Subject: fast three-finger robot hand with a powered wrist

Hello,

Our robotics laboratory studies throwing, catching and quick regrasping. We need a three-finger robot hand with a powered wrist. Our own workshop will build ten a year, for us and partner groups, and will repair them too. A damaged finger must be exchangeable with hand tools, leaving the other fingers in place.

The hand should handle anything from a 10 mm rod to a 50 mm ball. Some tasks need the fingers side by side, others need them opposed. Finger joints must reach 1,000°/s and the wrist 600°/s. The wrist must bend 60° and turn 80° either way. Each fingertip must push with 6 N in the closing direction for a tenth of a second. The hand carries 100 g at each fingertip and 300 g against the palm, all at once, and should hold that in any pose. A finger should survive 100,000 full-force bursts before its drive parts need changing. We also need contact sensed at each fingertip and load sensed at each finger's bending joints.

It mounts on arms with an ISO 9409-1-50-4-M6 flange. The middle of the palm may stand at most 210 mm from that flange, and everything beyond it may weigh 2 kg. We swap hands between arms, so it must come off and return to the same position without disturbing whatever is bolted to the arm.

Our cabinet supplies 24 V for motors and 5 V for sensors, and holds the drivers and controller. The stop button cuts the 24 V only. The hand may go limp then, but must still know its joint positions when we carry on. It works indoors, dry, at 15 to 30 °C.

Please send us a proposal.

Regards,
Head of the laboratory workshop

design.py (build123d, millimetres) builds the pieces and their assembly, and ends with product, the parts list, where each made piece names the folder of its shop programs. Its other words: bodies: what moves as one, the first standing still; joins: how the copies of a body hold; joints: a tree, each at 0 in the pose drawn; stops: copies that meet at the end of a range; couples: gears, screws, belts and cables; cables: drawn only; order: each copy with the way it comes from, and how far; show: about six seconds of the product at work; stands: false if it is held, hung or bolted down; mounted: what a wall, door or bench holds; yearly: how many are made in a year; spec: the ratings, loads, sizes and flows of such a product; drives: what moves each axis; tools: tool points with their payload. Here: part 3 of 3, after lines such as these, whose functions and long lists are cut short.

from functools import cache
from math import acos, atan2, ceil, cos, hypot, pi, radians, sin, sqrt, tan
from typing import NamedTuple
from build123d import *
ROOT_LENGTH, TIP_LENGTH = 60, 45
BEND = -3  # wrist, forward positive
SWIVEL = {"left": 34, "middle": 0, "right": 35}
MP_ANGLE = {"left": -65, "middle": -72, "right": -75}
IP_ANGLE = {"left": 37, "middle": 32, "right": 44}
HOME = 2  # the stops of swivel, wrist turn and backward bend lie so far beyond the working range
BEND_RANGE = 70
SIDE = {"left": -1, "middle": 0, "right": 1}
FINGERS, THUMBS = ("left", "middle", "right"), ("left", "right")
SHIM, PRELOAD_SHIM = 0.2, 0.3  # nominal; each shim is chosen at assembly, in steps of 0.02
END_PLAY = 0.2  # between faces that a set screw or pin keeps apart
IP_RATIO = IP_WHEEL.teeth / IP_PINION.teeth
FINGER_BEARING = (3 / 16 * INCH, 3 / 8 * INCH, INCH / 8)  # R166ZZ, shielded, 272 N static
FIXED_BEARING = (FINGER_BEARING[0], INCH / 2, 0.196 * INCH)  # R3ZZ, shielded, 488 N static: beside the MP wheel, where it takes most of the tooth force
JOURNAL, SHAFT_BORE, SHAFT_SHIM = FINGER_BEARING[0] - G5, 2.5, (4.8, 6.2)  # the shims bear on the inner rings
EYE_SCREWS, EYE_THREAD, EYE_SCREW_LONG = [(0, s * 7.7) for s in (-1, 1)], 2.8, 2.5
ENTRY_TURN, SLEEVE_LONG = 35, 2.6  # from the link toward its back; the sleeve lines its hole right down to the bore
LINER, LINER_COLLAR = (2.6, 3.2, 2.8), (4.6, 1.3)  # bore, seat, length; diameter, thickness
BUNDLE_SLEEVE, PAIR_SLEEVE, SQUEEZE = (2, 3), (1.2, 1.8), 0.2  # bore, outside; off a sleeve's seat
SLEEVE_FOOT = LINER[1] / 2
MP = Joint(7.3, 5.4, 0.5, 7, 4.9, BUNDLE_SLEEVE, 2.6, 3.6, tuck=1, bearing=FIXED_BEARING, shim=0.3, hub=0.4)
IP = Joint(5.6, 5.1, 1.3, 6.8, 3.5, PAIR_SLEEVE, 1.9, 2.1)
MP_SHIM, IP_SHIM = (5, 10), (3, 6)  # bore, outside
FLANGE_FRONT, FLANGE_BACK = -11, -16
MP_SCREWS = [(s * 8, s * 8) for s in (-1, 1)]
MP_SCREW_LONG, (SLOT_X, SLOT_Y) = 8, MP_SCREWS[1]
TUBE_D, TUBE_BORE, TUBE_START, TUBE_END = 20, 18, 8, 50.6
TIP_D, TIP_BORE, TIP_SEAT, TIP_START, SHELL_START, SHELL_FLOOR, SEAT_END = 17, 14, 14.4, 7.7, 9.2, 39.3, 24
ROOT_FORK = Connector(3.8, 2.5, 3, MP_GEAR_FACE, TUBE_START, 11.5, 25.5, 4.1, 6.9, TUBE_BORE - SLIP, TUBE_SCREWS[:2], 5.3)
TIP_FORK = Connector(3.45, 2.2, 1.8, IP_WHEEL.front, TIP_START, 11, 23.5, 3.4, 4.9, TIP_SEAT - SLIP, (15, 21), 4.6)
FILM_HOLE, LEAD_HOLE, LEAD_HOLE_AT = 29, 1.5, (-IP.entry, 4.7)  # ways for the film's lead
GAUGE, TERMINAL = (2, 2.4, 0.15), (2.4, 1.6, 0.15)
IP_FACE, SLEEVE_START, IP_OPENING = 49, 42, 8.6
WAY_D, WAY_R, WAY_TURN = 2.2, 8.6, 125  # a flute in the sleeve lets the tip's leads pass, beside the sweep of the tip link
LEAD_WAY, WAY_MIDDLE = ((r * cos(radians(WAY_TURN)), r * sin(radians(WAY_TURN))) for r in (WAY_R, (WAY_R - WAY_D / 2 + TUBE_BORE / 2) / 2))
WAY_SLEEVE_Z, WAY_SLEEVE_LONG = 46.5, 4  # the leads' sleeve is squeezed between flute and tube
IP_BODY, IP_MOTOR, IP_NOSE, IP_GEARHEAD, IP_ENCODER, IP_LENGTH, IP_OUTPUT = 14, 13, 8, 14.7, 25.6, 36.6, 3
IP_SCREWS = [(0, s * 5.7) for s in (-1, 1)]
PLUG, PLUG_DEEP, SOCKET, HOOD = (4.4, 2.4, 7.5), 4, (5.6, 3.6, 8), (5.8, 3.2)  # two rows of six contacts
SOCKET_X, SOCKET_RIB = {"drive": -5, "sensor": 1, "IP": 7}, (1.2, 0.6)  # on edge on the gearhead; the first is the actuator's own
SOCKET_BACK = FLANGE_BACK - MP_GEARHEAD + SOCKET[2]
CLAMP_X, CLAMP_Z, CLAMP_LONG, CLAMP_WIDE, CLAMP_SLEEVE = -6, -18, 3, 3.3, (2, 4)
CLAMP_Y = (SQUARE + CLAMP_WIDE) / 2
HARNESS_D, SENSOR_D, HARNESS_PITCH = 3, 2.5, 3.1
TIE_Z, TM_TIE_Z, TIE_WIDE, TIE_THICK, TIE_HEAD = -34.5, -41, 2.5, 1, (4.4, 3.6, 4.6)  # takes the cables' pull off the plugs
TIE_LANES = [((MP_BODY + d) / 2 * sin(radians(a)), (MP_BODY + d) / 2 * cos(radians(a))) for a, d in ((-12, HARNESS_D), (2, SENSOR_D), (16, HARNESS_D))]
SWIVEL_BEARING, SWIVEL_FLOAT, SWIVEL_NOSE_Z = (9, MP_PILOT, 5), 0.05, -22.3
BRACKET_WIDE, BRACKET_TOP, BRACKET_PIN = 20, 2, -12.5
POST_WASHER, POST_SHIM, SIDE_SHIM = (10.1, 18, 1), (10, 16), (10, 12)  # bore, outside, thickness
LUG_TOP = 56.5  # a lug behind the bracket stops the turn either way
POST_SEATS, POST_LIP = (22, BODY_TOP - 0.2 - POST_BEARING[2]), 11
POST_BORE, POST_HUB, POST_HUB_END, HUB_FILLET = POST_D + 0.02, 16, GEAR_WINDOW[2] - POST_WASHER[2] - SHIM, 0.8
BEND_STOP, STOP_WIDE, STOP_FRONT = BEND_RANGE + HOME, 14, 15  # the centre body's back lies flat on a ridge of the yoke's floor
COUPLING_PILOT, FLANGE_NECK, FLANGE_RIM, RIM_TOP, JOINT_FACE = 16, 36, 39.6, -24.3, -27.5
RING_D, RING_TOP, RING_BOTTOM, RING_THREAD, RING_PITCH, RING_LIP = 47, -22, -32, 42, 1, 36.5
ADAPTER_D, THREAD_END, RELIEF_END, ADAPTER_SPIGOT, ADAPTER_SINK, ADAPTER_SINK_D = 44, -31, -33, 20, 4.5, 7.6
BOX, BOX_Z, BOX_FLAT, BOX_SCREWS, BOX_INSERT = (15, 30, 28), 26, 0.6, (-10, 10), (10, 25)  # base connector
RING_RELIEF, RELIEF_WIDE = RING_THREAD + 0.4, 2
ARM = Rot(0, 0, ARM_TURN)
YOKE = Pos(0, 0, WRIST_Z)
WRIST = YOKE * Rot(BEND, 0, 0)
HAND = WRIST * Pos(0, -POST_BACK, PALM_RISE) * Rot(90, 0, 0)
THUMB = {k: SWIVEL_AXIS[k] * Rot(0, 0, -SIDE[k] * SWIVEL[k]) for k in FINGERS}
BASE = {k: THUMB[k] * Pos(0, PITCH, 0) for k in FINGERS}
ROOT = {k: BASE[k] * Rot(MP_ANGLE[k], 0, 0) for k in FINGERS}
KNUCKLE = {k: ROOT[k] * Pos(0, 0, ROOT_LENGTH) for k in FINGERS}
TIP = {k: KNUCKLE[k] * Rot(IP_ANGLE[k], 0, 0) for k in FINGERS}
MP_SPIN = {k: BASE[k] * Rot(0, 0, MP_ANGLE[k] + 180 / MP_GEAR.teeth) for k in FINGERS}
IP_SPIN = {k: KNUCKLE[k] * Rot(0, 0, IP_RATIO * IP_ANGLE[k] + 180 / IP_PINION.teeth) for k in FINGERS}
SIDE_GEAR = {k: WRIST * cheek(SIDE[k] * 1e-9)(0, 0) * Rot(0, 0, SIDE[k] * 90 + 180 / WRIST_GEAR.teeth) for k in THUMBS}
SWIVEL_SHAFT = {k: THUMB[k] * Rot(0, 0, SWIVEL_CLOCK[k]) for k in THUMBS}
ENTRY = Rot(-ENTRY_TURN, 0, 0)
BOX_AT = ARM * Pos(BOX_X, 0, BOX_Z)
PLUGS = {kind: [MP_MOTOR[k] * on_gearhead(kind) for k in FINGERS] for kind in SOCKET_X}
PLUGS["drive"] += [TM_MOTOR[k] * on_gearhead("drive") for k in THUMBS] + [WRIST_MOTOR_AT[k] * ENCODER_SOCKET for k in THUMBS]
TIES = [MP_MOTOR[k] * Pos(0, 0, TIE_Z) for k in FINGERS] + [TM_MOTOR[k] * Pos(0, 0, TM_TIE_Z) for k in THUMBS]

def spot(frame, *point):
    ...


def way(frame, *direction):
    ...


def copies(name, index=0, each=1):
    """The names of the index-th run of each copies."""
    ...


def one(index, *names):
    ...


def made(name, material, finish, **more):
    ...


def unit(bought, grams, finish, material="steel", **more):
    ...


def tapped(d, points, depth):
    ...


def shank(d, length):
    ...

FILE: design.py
def ring_thread(male, start, end):
    return [{"male": male, "d": RING_THREAD, "pitch": RING_PITCH, "from": [0, 0, start], "to": [0, 0, end]}]


ALLOY, STRONG_ALLOY, STEEL, GEAR_STEEL = "aluminium 6061-T6", "aluminium 7075-T6", "alloy steel 42CrMo4", "case-hardening steel 16MnCr5"
RUBBER, STRIP = "rubber NBR", ("spring steel", "blackened steel")
BLACK, BRIGHT, GREY = "black anodised", "aluminium", "#4a4a50 rubber"
BLUE, WHITE, YELLOW = "#2a3c9c plastic", "#d8d8d0 plastic", "#c8b840 plastic"
CONTACTS = "2 x 6 crimp contacts at 0.635 pitch, 2.4 A on two contacts"
MP_UNIT = "servo actuator 20 x 45.7: brushless motor 24 V 2.3 A, strain wave gear 50 to 1, encoder 150 lines, 1.71 N m peak"
IP_UNIT = "servo actuator 14 x 36.6: brushless motor 24 V 1.5 A, strain wave gear 50 to 1, encoder 100 lines, 0.245 N m peak"
WRIST_UNIT = "servo actuator size 8 with output flange: brushless motor 20 mm, 24 V 2.3 A, strain wave gear 100 to 1, encoder 500 lines, 0.58 N m rated, 3.3 N m peak"

PIECES = {
    **made("Foot", ALLOY, BLACK), **made("Forearm", ALLOY, BLACK), **made("Base flange", ALLOY, BRIGHT),
    **made("Adapter", ALLOY, BRIGHT, threads=ring_thread(True, JOINT_FACE, THREAD_END)),
    **made("Lock ring", ALLOY, BRIGHT, threads=ring_thread(False, RING_BOTTOM, RIM_TOP - RELIEF_WIDE)),
    **made("Yoke", STRONG_ALLOY, BLACK), **made("Centre body", STRONG_ALLOY, BLACK),
    **made("Side gear", GEAR_STEEL, "steel"), **made("Post gear", GEAR_STEEL, "steel"), **made("Post", GEAR_STEEL, "steel"), **made("Pivot axle", GEAR_STEEL, "steel"),
    **made("Palm bracket", STRONG_ALLOY, BLACK), **made("Palm plate", ALLOY, BLACK), **made("Palm backing", STRONG_ALLOY, BLACK),
    **made("Palm pad", RUBBER, "#1a1c1c rubber"), **made("Swivel housing", ALLOY, BLACK),
    **made("Swivel shaft", STEEL, "blackened steel"), **made("Swivel plate", STRONG_ALLOY, BLACK),
    **made("Root flange", STRONG_ALLOY, BLACK), **made("IP flange", STRONG_ALLOY, BLACK),
    **made("Root connector", STRONG_ALLOY, BLACK), **made("Tip connector", STRONG_ALLOY, BRIGHT),
    **made("MP pinion", GEAR_STEEL, "steel"), **made("MP wheel", GEAR_STEEL, "steel"), **made("MP shaft", STEEL, "steel"),
    **made("IP pinion", GEAR_STEEL, "steel"), **made("IP wheel", GEAR_STEEL, "steel"), **made("IP shaft", STEEL, "steel"),
    **made("MP spring plate", *STRIP, folder="spring_plate", flexible=True), **made("MP thrust plate", *STRIP),
    **made("IP spring plate", *STRIP, folder="spring_plate", flexible=True), **made("IP thrust plate", *STRIP, folder="thrust_plate"),
    **made("Stop plate", *STRIP), **made("Socket holder", "PA12", "black plastic"),
    **made("Root tube", ALLOY, BLACK), **made("Link pad", RUBBER, GREY), **made("Tip shell", ALLOY, BLACK), **made("Tip cover", "silicone", GREY),
    **{f"{j} actuator": unit(MP_UNIT, 55, "#26262a paint", threads=tapped(2, MP_SCREWS, 6)) for j in ("MP", "TM")},
    **{f"{j} output": unit(MP_UNIT, 5, "steel") for j in ("MP", "TM")},
    "IP actuator": unit(IP_UNIT, 23.5, "steel", threads=tapped(1.6, IP_SCREWS, 3.5)), "IP output": unit(IP_UNIT, 1.5, "steel"),
    "Wrist actuator": unit(WRIST_UNIT, 112, "aluminium"), "Wrist output": unit(WRIST_UNIT, 28, "steel"),
    "Wrist encoder": unit(WRIST_UNIT, 10, "black plastic", "PBT-GF30"),
    **{f"{name} bearing {ring} ring": unit(f"ball bearing {code}, {size[0]:.4g} x {size[1]:.4g} x {size[2]:.4g}", grams * share, "steel")
       for name, code, size, grams in (("MP", "R166ZZ", FINGER_BEARING, 0.9), ("MP fixed", "R3ZZ", FIXED_BEARING, 2.7),
                                       ("IP", "R166ZZ", FINGER_BEARING, 0.9), ("Swivel", "689ZZ", SWIVEL_BEARING, 4.4))
       for ring, share in (("outer", 0.6), ("inner", 0.4))},
    **{f"Post bearing {name}": unit("drawn cup needle bearing HK1010, 10 x 14 x 10", grams, "steel") for name, grams in (("cup", 2.25), ("needles", 1.84))},
    **{f"Pivot bearing {name}": unit("drawn cup needle bearing HK0606, 6 x 10 x 6", grams, "steel") for name, grams in (("cup", 0.9), ("needles", 0.6))},
    **{f"{name} washer": unit(f"plain thrust washer {size} x 1, bearing polymer, dry running", grams, "#4a4a4a plastic", "acetal (POM)")
       for name, size, grams in (("Thrust", "10 x 18", 0.25), ("Pivot", "6 x 13", 0.15))},
    **{f"{name} shim": unit(f"shim ring {bore} x {outside} x {thick}, steel", round(0.0062 * thick * (outside ** 2 - bore ** 2), 3), "steel")
       for name, (bore, outside), thick in (("MP", MP_SHIM, SHIM), ("IP", IP_SHIM, SHIM), ("Post", POST_SHIM, SHIM), ("Side gear", SIDE_SHIM, SHIM),
                                            ("MP wheel", SHAFT_SHIM, MP.shim), ("Wheel", SHAFT_SHIM, IP.shim), ("Preload", SHAFT_SHIM, PRELOAD_SHIM))},
    "Swivel screw": unit("flanged button head socket screw, ISO 7380-2 M4 x 8", 1.3, "blackened steel", threads=shank(4, 8)),
    **{f"{name} screw": unit(f"cross-recessed low pan head screw, JCIS 10-70 type {kind}, M1.6 x {length}", 0.06, "blackened steel", threads=shank(1.6, length))
       for name, kind, length in (("Tube", 2, 2.5), ("Shell", 2, 2.5), ("MP plate", 1, EYE_SCREW_LONG), ("Plate", 1, 3), ("Stop", 1, 4))},
    **{f"{name} pin": unit(f"slotted spring pin ISO 8752 3 x {length}, heavy duty, 6.32 kN", round(0.033 * length, 2), "blackened steel", "spring steel", flexible=True)
       for name, length in (("Gear", POST_HUB), ("Bracket", BRACKET_WIDE))},
    "Cable tie": unit("cable tie 2.5 x 100, nylon, 80 N", 0.25, "black plastic", "PA6", flexible=True),
    "Lead bush": unit("PTFE sleeving, 1 x 1.59, cut to length", 0.003, "white plastic", "PTFE"),
    "Shaft liner": unit("nylon shoulder bush 2.6 x 3.2 x 2.8, collar 4.6 x 1.3", 0.025, "black plastic", "PA6"),
    **{f"{name} sleeve": unit(f"silicone sleeving, {bore} x {outside}, cut to {long}", round(0.0009 * long * (outside ** 2 - bore ** 2), 3), "black rubber", "silicone")
       for name, (bore, outside), long in (("MP", BUNDLE_SLEEVE, SLEEVE_LONG), ("IP", PAIR_SLEEVE, SLEEVE_LONG), ("Flute", PAIR_SLEEVE, WAY_SLEEVE_LONG), ("Holder", CLAMP_SLEEVE, CLAMP_LONG))},
    "Strain gauge": unit("foil strain gauge, two parallel grids, 350 ohm", 0.001, "#b07a30 plastic", "polyimide"),
    "Gauge terminal": unit("bondable solder terminal, four pads", 0.001, "#b07a30 plastic", "polyimide"),
    "Tactile film": unit("tactile film sensor, four wires, 5 V", 0.08, "black plastic", "PET", flexible=True),
    **{name: unit(f"panel socket with ribs, key {key}, {CONTACTS}", 0.25, "black plastic", "PA6") for name, key in (("Sensor socket", "B"), ("Lead socket", "C"))},
    **{name: unit(f"wire plug, key {key}, {CONTACTS}", 0.2, colour, "PA6") for name, key, colour in (("Plug", "A", WHITE), ("Sensor plug", "B", YELLOW), ("IP plug", "C", BLUE))},
    "Base connector": unit("surface-mount connector with cable clamp, 7 x 19 contacts at 1.27 pitch, 3 A each", 28, "black plastic", "PBT-GF30"),
    **{name: {"bought": size, "finish": "stainless steel"} for name, size in {
        "Earth screw": "ISO4762 M3x6", "Yoke screw": "ISO4762 M3x10", "Wrist actuator screw": "ISO4762 M3x12", "MP actuator screw": "ISO4762 M2x8",
        "TM actuator screw": "ISO4762 M2x10", "IP actuator screw": "ISO4762 M1.6x4", "Tab screw": "ISO10642 M2.5x8", "Axle set screw": "ISO4026 M3x12"}.items()},
    **{name: {"bought": size, "finish": "blackened steel"} for name, size in {
        "Foot screw": "ISO4762 M4x10", "Connector screw": "ISO4762 M3x14", "Adapter screw": "ISO4762 M4x16",
        "Bracket screw": "ISO4762 M3x10", "Housing screw": "ISO4762 M3x8", "Backing screw": "ISO4762 M3x10",
        "Holder screw": "ISO4762 M1.6x4", "Swivel set screw": "ISO4026 M3x4", "MP set screw": "ISO4026 M2.5x4", "IP set screw": "ISO4026 M2x2"}.items()},
    **{name: {"bought": size} for name, size in {"Foot dowel": "ISO2338 4x10", "Base dowel": "ISO2338 3x16", "Bracket dowel": "ISO2338 3x10", "Tab dowel": "ISO2338 2.5x6",
                                                   "Gear dowel": "ISO2338 3x8"}.items()},
}

bodies = {"forearm": ["Forearm-1"]}
joins, joints, couples, drives, stops, order = [], [], [], [], [], []


def hinge(name, on, moves, frame, axis, limits=None, drawn=0):
    joints.append({"name": name, "type": "hinge", "on": on, "moves": moves, "at": spot(frame, 0, 0, 0), "axis": way(frame, *axis),
                   **({"range": [v - drawn for v in limits]} if limits else {})})


def put(names, frame, direction, travel):
    return {"put": [names] if isinstance(names, str) else names, "from": way(frame, *direction), "travel": travel}


def group(name, first, *steps):
    return {"group": name, "steps": [{"put": first}, *steps]}


def rings(kind, index):
    return one(index, f"{kind} bearing outer ring", f"{kind} bearing inner ring")


X, Y, Z = (1, 0, 0), (0, 1, 0), (0, 0, 1)
MINUS_X, MINUS_Y, MINUS_Z = (-1, 0, 0), (0, -1, 0), (0, 0, -1)

# ---------------------------------------------------------------- wrist: the side gears turn together to bend it, against each other to turn the palm
bodies["centre body"] = [*one(0, "Centre body", "Pivot axle", "Axle set screw"),
                         *[c for n in ("Pivot washer", "Post bearing cup", "Post bearing needles", "Thrust washer") for c in copies(n, 0, 2)]]
bodies["palm"] = [*one(0, "Post", "Post gear", "Gear pin", "Palm bracket", "Bracket pin", "Palm plate", "Palm backing", "Palm pad"),
                  *[c for n in ("Post shim", "Bracket dowel", "Swivel housing", "TM actuator") for c in copies(n, 0, 2)], "Plug-4", "Plug-5", "Cable tie-4", "Cable tie-5",
                  *[c for n in ("Bracket screw", "Housing screw", "TM actuator screw", "Backing screw", "Swivel bearing outer ring") for c in copies(n, 0, 4)]]
hinge("wrist bend", "forearm", "centre body", WRIST, X, (-BEND_STOP, BEND_RANGE), BEND)
hinge("wrist turn", "centre body", "palm", WRIST, Z, (-90 - HOME, 90 + HOME))
stops += [{"joint": "wrist bend", "at": -BEND_STOP - BEND, "between": ["Centre body-1", "Yoke-1"]}]
stops += [{"joint": "wrist turn", "at": s * (90 + HOME), "between": ["Palm bracket-1", "Centre body-1"]} for s in (-1, 1)]
for i, (k, joint, other) in enumerate(zip(THUMBS, ("wrist bend", "wrist turn"), ("wrist turn", "wrist bend"))):
    bodies[f"{k} side gear"] = [*one(i, "Side gear", "Side gear shim", "Wrist output"), *[c for n in ("Gear dowel", "Pivot bearing cup", "Pivot bearing needles") for c in copies(n, i, 2)]]
    joins += [[*one(i, "Side gear", "Wrist output"), "glue"], *[[c, *one(i, "Side gear"), "press"] for n in ("Gear dowel", "Pivot bearing cup") for c in copies(n, i, 2)]]
    hinge(f"{k} side gear", "centre body", f"{k} side gear", WRIST, X)
    couples.append({"follows": f"{k} side gear", "drive": "wrist turn", "ratio": -SIDE[k], "between": [*one(i, "Side gear"), "Post gear-1"]})
    # Both actuators drive each axis, 2 x 0.58 N m and 2 x 3.3 at peak; each gives half the sum or difference of the two torques. One is named for each axis
    drives.append({"joint": joint, "with": other, "by": one(i, "Wrist actuator", "Wrist output"), "rated": 1.16, "peak": 6.6, "speed": 720})
joins += [["Foot dowel-1", "Foot-1", "press"], ["Base dowel-1", "Base flange-1", "press"], ["Palm pad-1", "Palm backing-1", "glue"],
          *[[pin, hub, "press"] for pin, outer in (("Gear pin-1", "Post gear-1"), ("Bracket pin-1", "Palm bracket-1")) for hub in (outer, "Post-1")],
          *[[c, "Palm bracket-1", "press"] for c in copies("Bracket dowel", 0, 2)],
          *[[c, "Centre body-1", "press"] for c in ("Pivot axle-1", *copies("Post bearing cup", 0, 2))],  # dropped into the body warmed to 100 C
          *[[f"Cable tie-{4 + i}", f"TM actuator-{i + 1}", "tie"] for i in (0, 1)],
          *[[f"Plug-{4 + i}", f"TM actuator-{i + 1}", "press"] for i in (0, 1)], *[[f"Plug-{6 + i}", f"Wrist encoder-{i + 1}", "press"] for i in (0, 1)]]

order += [
    {"put": ["Foot-1"]}, put("Foot dowel-1", ARM, Z, 10), put("Forearm-1", ARM, Z, 15), put(copies("Foot screw", 0, 4), ARM, Z, 14),
    put("Base connector-1", ARM, X, 10), put(copies("Connector screw", 0, 2), ARM, X, 22),
    put("Adapter-1", ARM, Z, 10), put(copies("Adapter screw", 0, 3), ARM, Z, 24), put("Earth screw-1", ARM, Z, 25),
    group("yoke", ["Base flange-1"], put("Base dowel-1", YOKE, Z, 18), put("Lock ring-1", YOKE, Z, 16), put("Yoke-1", YOKE, Z, 8), put(copies("Yoke screw", 0, 4), YOKE, Z, 48)),
    put("@yoke", YOKE, Z, 12),
    group("post gear", ["Post gear-1"], put("Post shim-1", WRIST, Z, 4), put("Thrust washer-1", WRIST, Z, 4)),
    group("centre body", ["Centre body-1"], put("Pivot axle-1", WRIST, X, 32), put("Axle set screw-1", WRIST, MINUS_Y, 18),
          put("Pivot washer-1", WRIST, MINUS_X, 16), put("Pivot washer-2", WRIST, X, 16),
          *[put(one(i, "Post bearing cup", "Post bearing needles"), WRIST, Z, LUG_TOP - z + 2) for i, z in enumerate(POST_SEATS)],
          put("@post gear", WRIST, X, 25), put("Post-1", WRIST, Z, 50), put("Gear pin-1", WRIST, X, 24), put("Thrust washer-2", WRIST, Z, 16), put("Post shim-2", WRIST, Z, 16)),
    put("@centre body", WRIST, Z, 40),
]
for i, k in enumerate(THUMBS):
    order += [
        group(f"{k} side gear", one(i, "Side gear"), put(copies("Gear dowel", i, 2), SIDE_GEAR[k], Z, 8),
              *[put(one(n, "Pivot bearing cup", "Pivot bearing needles"), SIDE_GEAR[k], MINUS_Z, 15) for n in (2 * i, 2 * i + 1)], put(one(i, "Side gear shim"), SIDE_GEAR[k], Z, 6)),
        group(f"{k} wrist drive", one(i, "Wrist actuator", "Wrist output", "Wrist encoder"), put(f"@{k} side gear", SIDE_GEAR[k], MINUS_Z, 12)),
        put(f"@{k} wrist drive", SIDE_GEAR[k], Z, 35), put(copies("Wrist actuator screw", i, 4), SIDE_GEAR[k], Z, 48),
    ]
order += [put("Palm bracket-1", WRIST, Z, 20), put("Bracket pin-1", WRIST, X, 24), put(copies("Bracket dowel", 0, 2), HAND, Z, 12),
          put("Palm plate-1", HAND, Z, 16), put(copies("Bracket screw", 0, 4), HAND, Z, 24)]

# ---------------------------------------------------------------- swivels
for i, k in enumerate(THUMBS):
    bodies[f"{k} swivel"] = [*one(i, "TM output", "Swivel shaft", "Swivel set screw", "Swivel plate", "Swivel screw"), *copies("Swivel bearing inner ring", i, 2)]
    hinge(f"{k} TM", "palm", f"{k} swivel", THUMB[k], (0, 0, -SIDE[k]), (-HOME, 180), SWIVEL[k])
    stops.append({"joint": f"{k} TM", "at": -HOME - SWIVEL[k], "between": [*one(i, "Swivel plate"), "Palm plate-1"]})
    drives.append({"joint": f"{k} TM", "by": one(i, "TM actuator", "TM output"), "rated": 0.29, "peak": 1.71, "speed": 1800})
    order += [
        group(f"{k} swivel shaft", one(i, "Swivel shaft"), put(rings("Swivel", 2 * i), HAND, MINUS_Z, 8), put(rings("Swivel", 2 * i + 1), HAND, Z, 12)),
        group(f"{k} swivel drive", one(i, "Swivel housing"), put(f"@{k} swivel shaft", HAND, MINUS_Z, 28), put(one(i, "TM actuator", "TM output"), HAND, MINUS_Z, 14),
              put(copies("TM actuator screw", i, 2), HAND, Z, 34), put(one(i, "Swivel set screw"), SWIVEL_SHAFT[k], X, 14)),
        put(f"@{k} swivel drive", HAND, MINUS_Z, 50), put(copies("Housing screw", i, 2), HAND, Z, 24),
        put(one(i, "Swivel plate"), HAND, Z, 14), put(one(i, "Swivel screw"), HAND, Z, 12),
    ]


# ---------------------------------------------------------------- fingers
def bearing_pieces(i, joint):
    """The wheel's shim, the bearing beside it, the thrust plate's screws, and the other bearing."""
    if joint == "MP":
        return one(i, "MP wheel shim"), rings("MP fixed", i), copies("MP plate screw", i, 2), rings("MP", i)
    return one(i, "Wheel shim"), rings("IP", 2 * i + 1), copies("Plate screw", i, 2), rings("IP", 2 * i)


def close_joint(i, joint, frame, link, fork):
    """Wheel and connector go between the ears, and the shaft is pushed through them; then shims, bearings and plates from both sides."""
    name, n = f"{FINGERS[i]} {fork.lower()}", i + len(FINGERS) * (joint == "IP")
    shaft = f"{FINGERS[i]} {joint} shaft"
    shim, fixed, screws, sprung = bearing_pieces(i, joint)
    return [group(name, one(i, fork), put(one(2 * n, "Strain gauge"), link, MINUS_Y, 8), put(one(2 * n + 1, "Strain gauge"), link, Y, 8),
                  put(one(n, "Gauge terminal"), link, MINUS_X, 10), put(one(i, f"{joint} wheel"), link, X, 8)),
            group(shaft, one(i, f"{joint} shaft"), put(one(i, f"{joint} sleeve"), link * ENTRY, Z, 5)),
            put(f"@{name}", frame, Z, 18), put(f"@{shaft}", frame, MINUS_X, 24),
            put(shim, frame, X, 8), put(fixed, frame, X, 8), put(one(i, f"{joint} thrust plate"), frame, X, 6), put(screws, frame, X, 8),
            *[put(names, frame, MINUS_X, 8) for names in (one(n, "Preload shim"), sprung, one(i, f"{joint} spring plate"), one(n, "Stop plate"),
                                                          copies("Stop screw", n, 2), one(n, "Shaft liner"))]]


def ear_pieces(i, joint):
    n = i + len(FINGERS) * (joint == "IP")
    _, (fixed, _), screws, (sprung, _) = bearing_pieces(i, joint)
    return [sprung, fixed, *one(i, f"{joint} spring plate", f"{joint} thrust plate"), *one(n, "Stop plate"), *screws, *copies("Stop screw", n, 2)]


def shaft_pieces(i, joint):
    n = i + len(FINGERS) * (joint == "IP")
    shim, (_, fixed), _, (_, sprung) = bearing_pieces(i, joint)
    return [*one(i, f"{joint} wheel", f"{joint} shaft", f"{joint} sleeve"), *shim, *one(n, "Preload shim", "Shaft liner"), sprung, fixed]


def by_slot(name, frame):
    """The actuator's screw behind the eye comes in from the side, with its tip just clear of the actuator."""
    lift = MP_SCREW_LONG - (FLANGE_FRONT - FLANGE_BACK) + END_PLAY
    return {"put": [name], "path": [[round(travel * v, 6) for v in way(frame, *direction)] for direction, travel in ((Z, lift), (Y, 8))]}


def gauges(n):
    return [*copies("Strain gauge", n, 2), *one(n, "Gauge terminal")]


for i, k in enumerate(FINGERS):
    carrier = "palm" if k == "middle" else f"{k} swivel"
    bodies[carrier] += [*one(i, "Root flange", "MP actuator", "Tab dowel", "Cable tie"), *copies("Tab screw", i, 2), *copies("MP actuator screw", i, 2),
                        *one(i, "Socket holder", "Holder sleeve", "Lead socket", "Sensor socket", "Plug", "IP plug", "Sensor plug"), *copies("Holder screw", i, 2), *ear_pieces(i, "MP")]
    bodies[f"{k} MP pinion"] = one(i, "MP pinion", "MP output", "MP shim", "MP set screw")
    bodies[f"{k} root link"] = [*one(i, "Root connector", "Root tube", "Link pad", "IP flange", "Flute sleeve", "IP actuator"), *gauges(i),
                                *copies("Tube screw", i, 6), *copies("IP actuator screw", i, 2), *shaft_pieces(i, "MP"), *ear_pieces(i, "IP")]
    bodies[f"{k} IP pinion"] = one(i, "IP pinion", "IP output", "IP shim", "IP set screw")
    bodies[f"{k} tip link"] = [*one(i, "Tip connector", "Lead bush", "Tip shell", "Tactile film", "Tip cover"), *one(i + len(FINGERS), "Lead bush"), *gauges(i + len(FINGERS)),
                               *copies("Shell screw", i, 4), *shaft_pieces(i, "IP")]
    hinge(f"{k} MP", carrier, f"{k} root link", BASE[k], X, (-90, 90), MP_ANGLE[k])
    hinge(f"{k} MP pinion", carrier, f"{k} MP pinion", BASE[k] * Pos(0, 0, FLANGE_BACK), Z)
    hinge(f"{k} IP", f"{k} root link", f"{k} tip link", KNUCKLE[k], X, (-90, 90), IP_ANGLE[k])
    hinge(f"{k} IP pinion", f"{k} root link", f"{k} IP pinion", ROOT[k] * Pos(0, 0, IP_FACE), Z)
    couples += [{"follows": f"{k} {j} pinion", "drive": f"{k} {j}", "ratio": ratio, "between": one(i, f"{j} pinion", f"{j} wheel")} for j, ratio in (("MP", 1), ("IP", IP_RATIO))]
    # Peaks are for bursts of 0.1 s, to which the drivers limit the current
    drives += [{"joint": f"{k} MP", "by": one(i, "MP actuator", "MP output"), "rated": 0.29, "peak": 1.71, "speed": 1800},
               {"joint": f"{k} IP", "by": one(i, "IP actuator", "IP output"), "rated": 0.1, "peak": 0.36, "speed": 1200}]
    joins += [*[[c, *one(i, fork), "glue"] for n, fork in ((i, "Root connector"), (i + len(FINGERS), "Tip connector")) for c in gauges(n)],
              *[[*one(i, fork, f"{j} shaft"), "press"] for j, fork in (("MP", "Root connector"), ("IP", "Tip connector"))],
              *[[*one(i, f"{j} {name}", f"{j} shaft"), how] for j in ("MP", "IP") for name, how in (("wheel", "glue"), ("sleeve", "press"))],
              *[[*one(n, "Shaft liner"), *one(i, f"{j} shaft"), "press"] for n, j in ((i, "MP"), (i + len(FINGERS), "IP"))],
              [*one(i, "Link pad", "Root tube"), "glue"], [*one(i, "Tactile film", "Tip shell"), "glue"], [*one(i, "Lead bush", "Tip connector"), "press"],
              [*one(i, "Tip cover", "Tip shell"), "snap"], [*one(i, "Cable tie", "MP actuator"), "tie"],
              [*one(i + len(FINGERS), "Lead bush"), *one(i, "Tip shell"), "press"], [*one(i, "Holder sleeve", "Socket holder"), "clamp"],
              [*one(i, "Tab dowel"), "Palm plate-1" if k == "middle" else f"Swivel plate-{THUMBS.index(k) + 1}", "press"],
              *[[*one(i, *pair), "press"] for pair in (("Plug", "MP actuator"), ("Sensor plug", "Sensor socket"), ("IP plug", "Lead socket"))]]
    order += [
        group(f"{k} IP drive", one(i, "IP actuator", "IP output"), put(one(i, "IP shim"), ROOT[k], Z, 10), put(one(i, "IP pinion"), ROOT[k], Z, 10),
              put(one(i, "IP set screw"), IP_SPIN[k], X, 10)),
        # The film's lead goes in by the shell's cross hole and out of its open end, then through the connector's bush, and is drawn in as the shell goes on
        group(f"{k} shell", one(i, "Tip shell"), put(one(i + len(FINGERS), "Lead bush"), TIP[k], Y, 4), put(one(i, "Tactile film"), TIP[k], Z, 24), put(one(i, "Tip cover"), TIP[k], Z, 24)),
        group(f"{k} fingertip", one(i, "IP flange"), put(f"@{k} IP drive", ROOT[k], MINUS_Z, 18), put(copies("IP actuator screw", i, 2), ROOT[k], Z, 24),
              put(one(i, "Flute sleeve"), ROOT[k] * Rot(0, 0, WAY_TURN), X, 6), *close_joint(i, "IP", KNUCKLE[k], TIP[k], "Tip connector"),
              put(one(i, "Lead bush"), TIP[k], Z, 20), put(f"@{k} shell", TIP[k], Z, 18),
              put(copies("Shell screw", 2 * i, 2), TIP[k], MINUS_X, 8), put(copies("Shell screw", 2 * i + 1, 2), TIP[k], X, 8)),
        group(f"{k} sockets", one(i, "Socket holder"), put(one(i, "Holder sleeve", "Sensor socket", "Lead socket"), BASE[k], MINUS_Y, 8)),
        group(f"{k} MP drive", one(i, "MP actuator", "MP output"), put(one(i, "MP shim"), BASE[k], Z, 12), put(one(i, "MP pinion"), BASE[k], Z, 12),
              put(one(i, "MP set screw"), MP_SPIN[k], X, 16)),
        group(f"{k} finger", one(i, "Root flange"), put(f"@{k} MP drive", BASE[k], MINUS_Z, 16),
              put(one(2 * i, "MP actuator screw"), BASE[k], Z, 32), by_slot(*one(2 * i + 1, "MP actuator screw"), BASE[k]),
              *close_joint(i, "MP", BASE[k], ROOT[k], "Root connector"),
              put(one(i, "Root tube"), ROOT[k], Z, 22), put(f"@{k} fingertip", ROOT[k], Z, 42),
              put(copies("Tube screw", 2 * i, 3), ROOT[k], MINUS_X, 8), put(copies("Tube screw", 2 * i + 1, 3), ROOT[k], X, 8), put(one(i, "Link pad"), ROOT[k], MINUS_Y, 14),
              # The bare leads are threaded singly before the tube closes, and set in their sleeves with silicone adhesive; their contacts are crimped on last
              put(f"@{k} sockets", BASE[k], Y, 10), put(copies("Holder screw", i, 2), BASE[k], Y, 12)),
        put(one(i, "Tab dowel"), HAND, Z, 8), put(f"@{k} finger", HAND, Z, 55), put(copies("Tab screw", i, 2), HAND, Z, 32),
    ]
order += [
    group("palm", ["Palm backing-1"], put("Palm pad-1", HAND, Z, 5)),
    put("@palm", HAND, Z, 40), put(copies("Backing screw", 0, 4), HAND, MINUS_Z, 20),
    *[put(one(i, name), at, Z, 8) for name, kind in (("Sensor plug", "sensor"), ("IP plug", "IP"), ("Plug", "drive")) for i, at in enumerate(PLUGS[kind])],
    {"put": copies("Cable tie", 0, len(TIES)), "in_place": "tied"},
]

# ---------------------------------------------------------------- electrics
# The controller's cabinet is left out
# Motor rail: 24 V, 30 A in bursts, from the cabinet's fused supply through the stop contactor, which the stop button opens.
#   It feeds ten three-phase current drivers: 1.5 A peak for each IP motor, 2.3 A for each MP, TM and wrist motor. No axis has a brake.
# Signal rail: 5 V, 1 A, from the cabinet, alive in a stop: ten encoders to counter inputs, six full gauge bridges to six bridge amplifiers,
#   and these and the three films' amplifiers to analogue inputs.
# MP motor and encoder: the finger's first loop. TM motor and TM encoder: a cable each. Wrist motor and encoder: one cable a side.
# IP motor (blue) and IP encoder (white): through the hollow MP shaft to the outer lead socket, then the finger's second loop.
# Film and both bridges (yellow, screened): through the hollow shafts to the inner lead socket, then a screened cable of their own beside the second loop.
# A drive's plug has two contacts for each phase, five for the encoder and one for the screen; the sensors' plug has six for the bridges, four for the film
#   and one for the screen. That makes 123 cores and screens at the base connector's 133 contacts.
# The three kinds of plug differ in key and colour: white for the 2.3 A drives, blue for IP, yellow for the sensors.
# Homing: swivels go to their stops, and MP and IP back until the link meets its flange, near 95 deg, at a quarter of the peak current. The wrist goes
#   back to the yoke's ridge and then round to its lug at four tenths: 2.6 N m, against 0.73 of weight at most and some 1.3 of drag in gears and cables,
#   so it stalls at the stop only, from any pose, and lifts off it. Each axis then comes off to its encoder's next index pulse.
# The bundle hangs in a loop behind the wrist, long enough for full bend, turn and swivel at once
BUNDLE = [("palm", WRIST, (32, 70, 61), (-0.15, 0.55, -1)), ("centre body", WRIST, (11, 90, 25), (-0.5, 0.4, -1)), ("forearm", YOKE, (-7, 102, -21), (0.1, -0.2, -1)),
          ("forearm", YOKE, (7, 64, -47), (0.5, -0.85, -0.2)), ("forearm", BOX_AT * Pos(BOX[0] / 2, 0, 0) * ARM.inverse(), (0, 0, BOX[2] / 2), MINUS_Z)]
ROWS = Vector(1, 1, 0).normalized()
cables = []


def via(body, frame, point, direction):
    return [body, spot(frame, *point), way(frame, *direction)]


def harness(plug, body, tie, loop, joins_at, row, column, beside=0.0, d=HARNESS_D):
    """From a plug, under its tie, along its loop, and down its own lane of the bundle."""
    def lane(direction):
        across = ROWS.cross(Vector(direction)).normalized()
        return HARNESS_PITCH * (0.87 * row * Vector(direction).cross(across).normalized() + column * across)

    points = [via(body, plug, (beside, 0, PLUG[2] - PLUG_DEEP), Z)]
    if tie:
        points += [via(body, TIES[tie[0]], (*TIE_LANES[tie[1]], z), MINUS_Z) for z in (TIE_WIDE / 2, -TIE_WIDE / 2)]
    points += [*[via(on, WRIST, p, w) for on, p, w in loop], *[via(on, frame, Vector(p) + lane(w), w) for on, frame, p, w in BUNDLE[joins_at:]]]
    cables.append({"d": d, "finish": "black rubber", "through": points})


harness(PLUGS["drive"][2], "right swivel", (2, 0), [("right swivel", (50, 31, 121), (0.1, 1, 0.1)), ("palm", (54, 60, 99), (-0.3, 0.45, -1))], 0, 1, -1)
harness(PLUGS["sensor"][2], "right swivel", (2, 1), [("right swivel", (50.5, 29, 116.5), (-0.1, 1, 0.05)), ("palm", (50, 58, 95), (-0.3, 0.5, -1))], 0, 1, -2, d=SENSOR_D)
harness(PLUGS["IP"][2], "right swivel", (2, 2), [("right swivel", (52, 28, 113), (-0.2, 1, 0.05)), ("palm", (46, 55, 91), (-0.3, 0.55, -1))], 0, 0, -1.5)
for n, (kind, d, row, column) in enumerate((("drive", HARNESS_D, -1, -1), ("sensor", SENSOR_D, 0, -0.5), ("IP", HARNESS_D, -1, -2))):
    beside = HARNESS_PITCH * (n - 1)
    harness(PLUGS[kind][1], "palm", (1, n), [("palm", (beside, 30, 112), (0, 1, -0.3)), ("palm", (beside - 7, 52, 78), (-0.2, 0.25, -1)),
                                    ("palm", (beside - 12, 60, 32), (0, 0.35, -1))], 2, row, column, d=d)
harness(PLUGS["drive"][0], "left swivel", (0, 0), [("left swivel", (-63, 25, 104), (-0.4, 1, -0.4)), ("palm", (-72, 43, 76), (-0.2, 0.3, -1)), ("palm", (-78, 54, 39), (0.1, 0.6, -1)),
                                   ("forearm", (-48, 94, 14), (1, 0.6, -0.5))], 2, 1, 1)
harness(PLUGS["sensor"][0], "left swivel", (0, 1), [("left swivel", (-49, 32, 126), (0.4, 1, 0.1)), ("palm", (-25, 63, 107), (0.8, 0.4, -0.7)), ("palm", (19, 71, 86), (1, 0.2, -0.9))], 0, 1, 2, d=SENSOR_D)
harness(PLUGS["IP"][0], "left swivel", (0, 2), [("left swivel", (-46, 32, 127), (0.4, 1, 0.1)), ("palm", (-24, 60, 108), (0.8, 0.4, -0.7)), ("palm", (20, 68, 87), (1, 0.2, -0.9))], 0, 1, 0)
for n, beside in enumerate((1.5, -1.5)):
    harness(PLUGS["drive"][4], "palm", (4, 2 * n), [("palm", (13 + beside, 55, 44), (-0.6, 0.8, -0.9)), ("centre body", (-16 + beside, 90, 10), (-0.35, 0.6, -1))], 2, -1, n, beside)
    harness(PLUGS["drive"][3], "palm", (3, 2 * n), [("palm", (-48 + beside, 55, 44), (-0.4, 0.8, -0.9)), ("forearm", (-42 + beside, 96, 12 + 2 * beside), (0.9, 0.5, -0.5))], 2, 0, 0.5 + n, beside)
harness(PLUGS["drive"][6], "forearm", None, [("forearm", (48, 34, -14), (-1, 0.25, -0.8)), ("forearm", (26, 35, -48), (-0.05, -0.03, -1))], 4, 0, -2.5)
harness(PLUGS["drive"][5], "forearm", None, [("forearm", (-40, 37, -6), (1, 0.25, -0.35)), ("forearm", (-9, 45, -39), (0.8, 0, -0.9))], 4, -1, 2)


def bends(radius, *corners, lane=(0, 0, 0)):
    """(point, heading) along straights with round bends. lane: from the middle of a bundle to one of its leads, at the start."""
    corners, lane = [Vector(c) for c in corners], Vector(lane)
    headings = [(b - a).normalized() for a, b in zip(corners, corners[1:])]
    points = [(corners[0] + lane, headings[0])]
    for corner, before, after in zip(corners[1:], headings, headings[1:]):
        angle = before.get_angle(after)
        reach = radius * tan(radians(angle / 2))
        points.append((corner - reach * before + lane, before))
        lane = lane.rotate(Axis((0, 0, 0), before.cross(after)), angle)
        points.append((corner + reach * after + lane, after))
    return [*points, (corners[-1] + lane, headings[-1])]


def in_entry(joint, lane, out):
    """On a lead's line through the sleeve in a shaft's collar, so far out from the axis."""
    return (ENTRY * Pos(lane[0] - joint.entry, lane[1], out)).position


def through_shaft(joint, lane, *corners):
    """Two runs: with the link from its sleeve into the bore, and with the ears from the liner round a loop to the next sleeve. The leads twist between them."""
    middle = [in_entry(joint, (0, 0), SLEEVE_FOOT + SLEEVE_LONG), (-joint.entry, 0, 0), (-joint.entry - joint.bend, 0, 0)]
    inside = bends(joint.bend, *middle, lane=in_entry(joint, lane, 0) - Vector(middle[1]))
    out = joint.tuck - joint.mouth - LINER_COLLAR[1]
    turn = out - joint.loop - END_PLAY
    return inside, bends(joint.loop, (out, 0, 0), (turn, 0, 0), (turn, *corners[0][1:]), *corners, lane=inside[-1][0] - Vector(middle[2]))


def from_terminal(joint, c, lane):
    """A gauge lead: a hairpin beside the neck, slack between terminal and sleeve."""
    start = Vector(-c.wide - TERMINAL[2] - SENSOR_LEAD / 2, -0.7, c.gauge + 1.1)
    outward = in_entry(joint, lane, 1) - in_entry(joint, lane, 0)
    top = start + 3 * SENSOR_LEAD * outward
    return bends(3 * SENSOR_LEAD, start, top, in_entry(joint, lane, top.dot(outward)), in_entry(joint, lane, SLEEVE_FOOT + SLEEVE_LONG))


def into_entry(joint, lane, d, y, *corners):
    """Down the link, with the last bend at the height y."""
    out = (y - in_entry(joint, lane, 0).Y) / sin(radians(ENTRY_TURN))
    return bends(3 * d, *corners, in_entry(joint, lane, out), in_entry(joint, lane, SLEEVE_FOOT + SLEEVE_LONG))


def lead(d, finish, *runs):
    """runs: (body, frame, points), end to end."""
    points = [via(body, frame, *p) for body, frame, run in runs for p in run]
    cables.append({"d": d, "finish": finish, "through": [p for n, p in enumerate(points) if not n or (Vector(p[1]) - Vector(points[n - 1][1])).length > 0.1]})


MOTOR_LEAD, ENCODER_LEAD, SENSOR_LEAD, JUMPER = 1, 0.8, 0.6, 0.2
MOTOR_LANE, ENCODER_LANE, TIP_LANE, FILM_LANE, ROOT_LANE = (
    ((BUNDLE_SLEEVE[0] - d) / 2 * cos(radians(a)), (BUNDLE_SLEEVE[0] - d) / 2 * sin(radians(a)))
    for d, a in ((MOTOR_LEAD, 0), (ENCODER_LEAD, 110), (SENSOR_LEAD, 175), (SENSOR_LEAD, 226), (SENSOR_LEAD, 277)))
PAIR_LANES, IP_REAR = [(0, s * SENSOR_LEAD / 2) for s in (-1, 1)], IP_FACE - IP_LENGTH

for k in FINGERS:
    carrier, link, tip = "palm" if k == "middle" else f"{k} swivel", f"{k} root link", f"{k} tip link"

    def to_socket(d, lane, kind, pin):
        """Through the MP shaft, round its loop to the holder's clamp, and into the back of a socket."""
        inside, loop = through_shaft(MP, lane, (CLAMP_X + CLAMP_LONG, CLAMP_Y, CLAMP_Z))
        end, x = loop[-1][0], SOCKET_X[kind] + pin
        return [(link, ROOT[k], inside), (carrier, BASE[k], loop), (carrier, BASE[k], bends(3 * d, end, (x, end.Y, end.Z), (x, end.Y, SOCKET_BACK)))]

    def down_tube(pair_lane, lane, x, y, pin):
        """Through the IP shaft, round its loop to the flute, and past the actuator."""
        inside, loop = through_shaft(IP, pair_lane, (*WAY_MIDDLE, TUBE_END + IP.loop - ROOT_LENGTH), (*WAY_MIDDLE, SLEEVE_START - ROOT_LENGTH))
        end = loop[-1][0] + Vector(0, 0, ROOT_LENGTH)
        tube = into_entry(MP, lane, SENSOR_LEAD, y, end, (end.X, end.Y, IP_FACE - IP_GEARHEAD), (x, y, IP_REAR))
        return [(tip, TIP[k], inside), (link, KNUCKLE[k], loop), (link, ROOT[k], tube), *to_socket(SENSOR_LEAD, lane, "sensor", pin)]

    lead(MOTOR_LEAD, BLUE, (link, ROOT[k], into_entry(MP, MOTOR_LANE, MOTOR_LEAD, 4.8, (-2.7, 5.2, IP_REAR))), *to_socket(MOTOR_LEAD, MOTOR_LANE, "IP", -0.6))
    lead(ENCODER_LEAD, WHITE, (link, ROOT[k], into_entry(MP, ENCODER_LANE, ENCODER_LEAD, 5.6, (-4.1, 4.5, IP_REAR))), *to_socket(ENCODER_LEAD, ENCODER_LANE, "IP", 0.6))
    lead(SENSOR_LEAD, YELLOW, (link, ROOT[k], from_terminal(MP, ROOT_FORK, ROOT_LANE)), *to_socket(SENSOR_LEAD, ROOT_LANE, "sensor", -0.7))
    lead(SENSOR_LEAD, YELLOW, (tip, TIP[k], from_terminal(IP, TIP_FORK, PAIR_LANES[0])), *down_tube(PAIR_LANES[0], TIP_LANE, -6.1, 5.2, 0.7))
    in_shell = [(0, TIP_D / 2, FILM_HOLE), (0, LEAD_HOLE_AT[1], FILM_HOLE), (*LEAD_HOLE_AT, TIP_FORK.crotch)]
    lead(SENSOR_LEAD, YELLOW, (tip, TIP[k], into_entry(IP, PAIR_LANES[1], SENSOR_LEAD, LEAD_HOLE_AT[1], *in_shell)), *down_tube(PAIR_LANES[1], FILM_LANE, -5.8, 4.5, 0))
    for body, frame, c in ((link, ROOT[k], ROOT_FORK), (tip, TIP[k], TIP_FORK)):
        for s in (-1, 1):  # from each gauge round the neck's edge to the terminal
            x, y = -c.wide - TERMINAL[2] - JUMPER / 2, s * (c.neck + GAUGE[2] + JUMPER / 2)
            lead(JUMPER, YELLOW, (body, frame, bends(3 * JUMPER, (-0.5, y, c.gauge), (x, y, c.gauge), (x, s * 0.6, c.gauge))))


def hand(mp, ip, swivel=None, **wrist):
    move = {f"{k} MP": mp - MP_ANGLE[k] for k in FINGERS} | {f"{k} IP": ip - IP_ANGLE[k] for k in FINGERS}
    move |= {f"{k} TM": swivel - SWIVEL[k] for k in THUMBS if swivel is not None}
    return move | {f"wrist {name}": angle for name, angle in wrist.items()}


product = {
    "name": "Three-finger high-speed robot hand with a differential wrist",
    "yearly": 10,
    "pieces": PIECES, "bodies": bodies, "joins": joins, "joints": joints, "couples": couples, "drives": drives, "stops": stops, "cables": cables, "order": order,
    "tools": [{"on": "Palm pad-1", "at": spot(HAND, 0, 0, 25), "payload_kg": 0.3},
              *[{"on": f"Tip cover-{i + 1}", "at": spot(TIP[k], 0, 0, TIP_LENGTH), "payload_kg": 0.1} for i, k in enumerate(FINGERS)]],
    "stands": False, "mounted": ["Foot-1"],
    "show": [
        {"move": hand(-45, 20, 125, bend=0, turn=0), "seconds": 1},
        {"move": hand(-22, 62), "seconds": 0.5},
        {"move": {"wrist bend": -40, "wrist turn": 25}, "seconds": 0.9},
        {"move": hand(-55, 10, bend=45, turn=0), "seconds": 0.6},
        {"move": hand(-20, 0, 0, bend=0, turn=-40), "seconds": 1},
        {"move": hand(45, 60, turn=30), "seconds": 0.9},
        {"move": {joint["name"]: 0 for joint in joints if "range" in joint}, "seconds": 1.1},
    ],
    "spec": {"grams": 1600, "volts": 24, "mates": [["Foot-1", "PCD 50"]]},
}
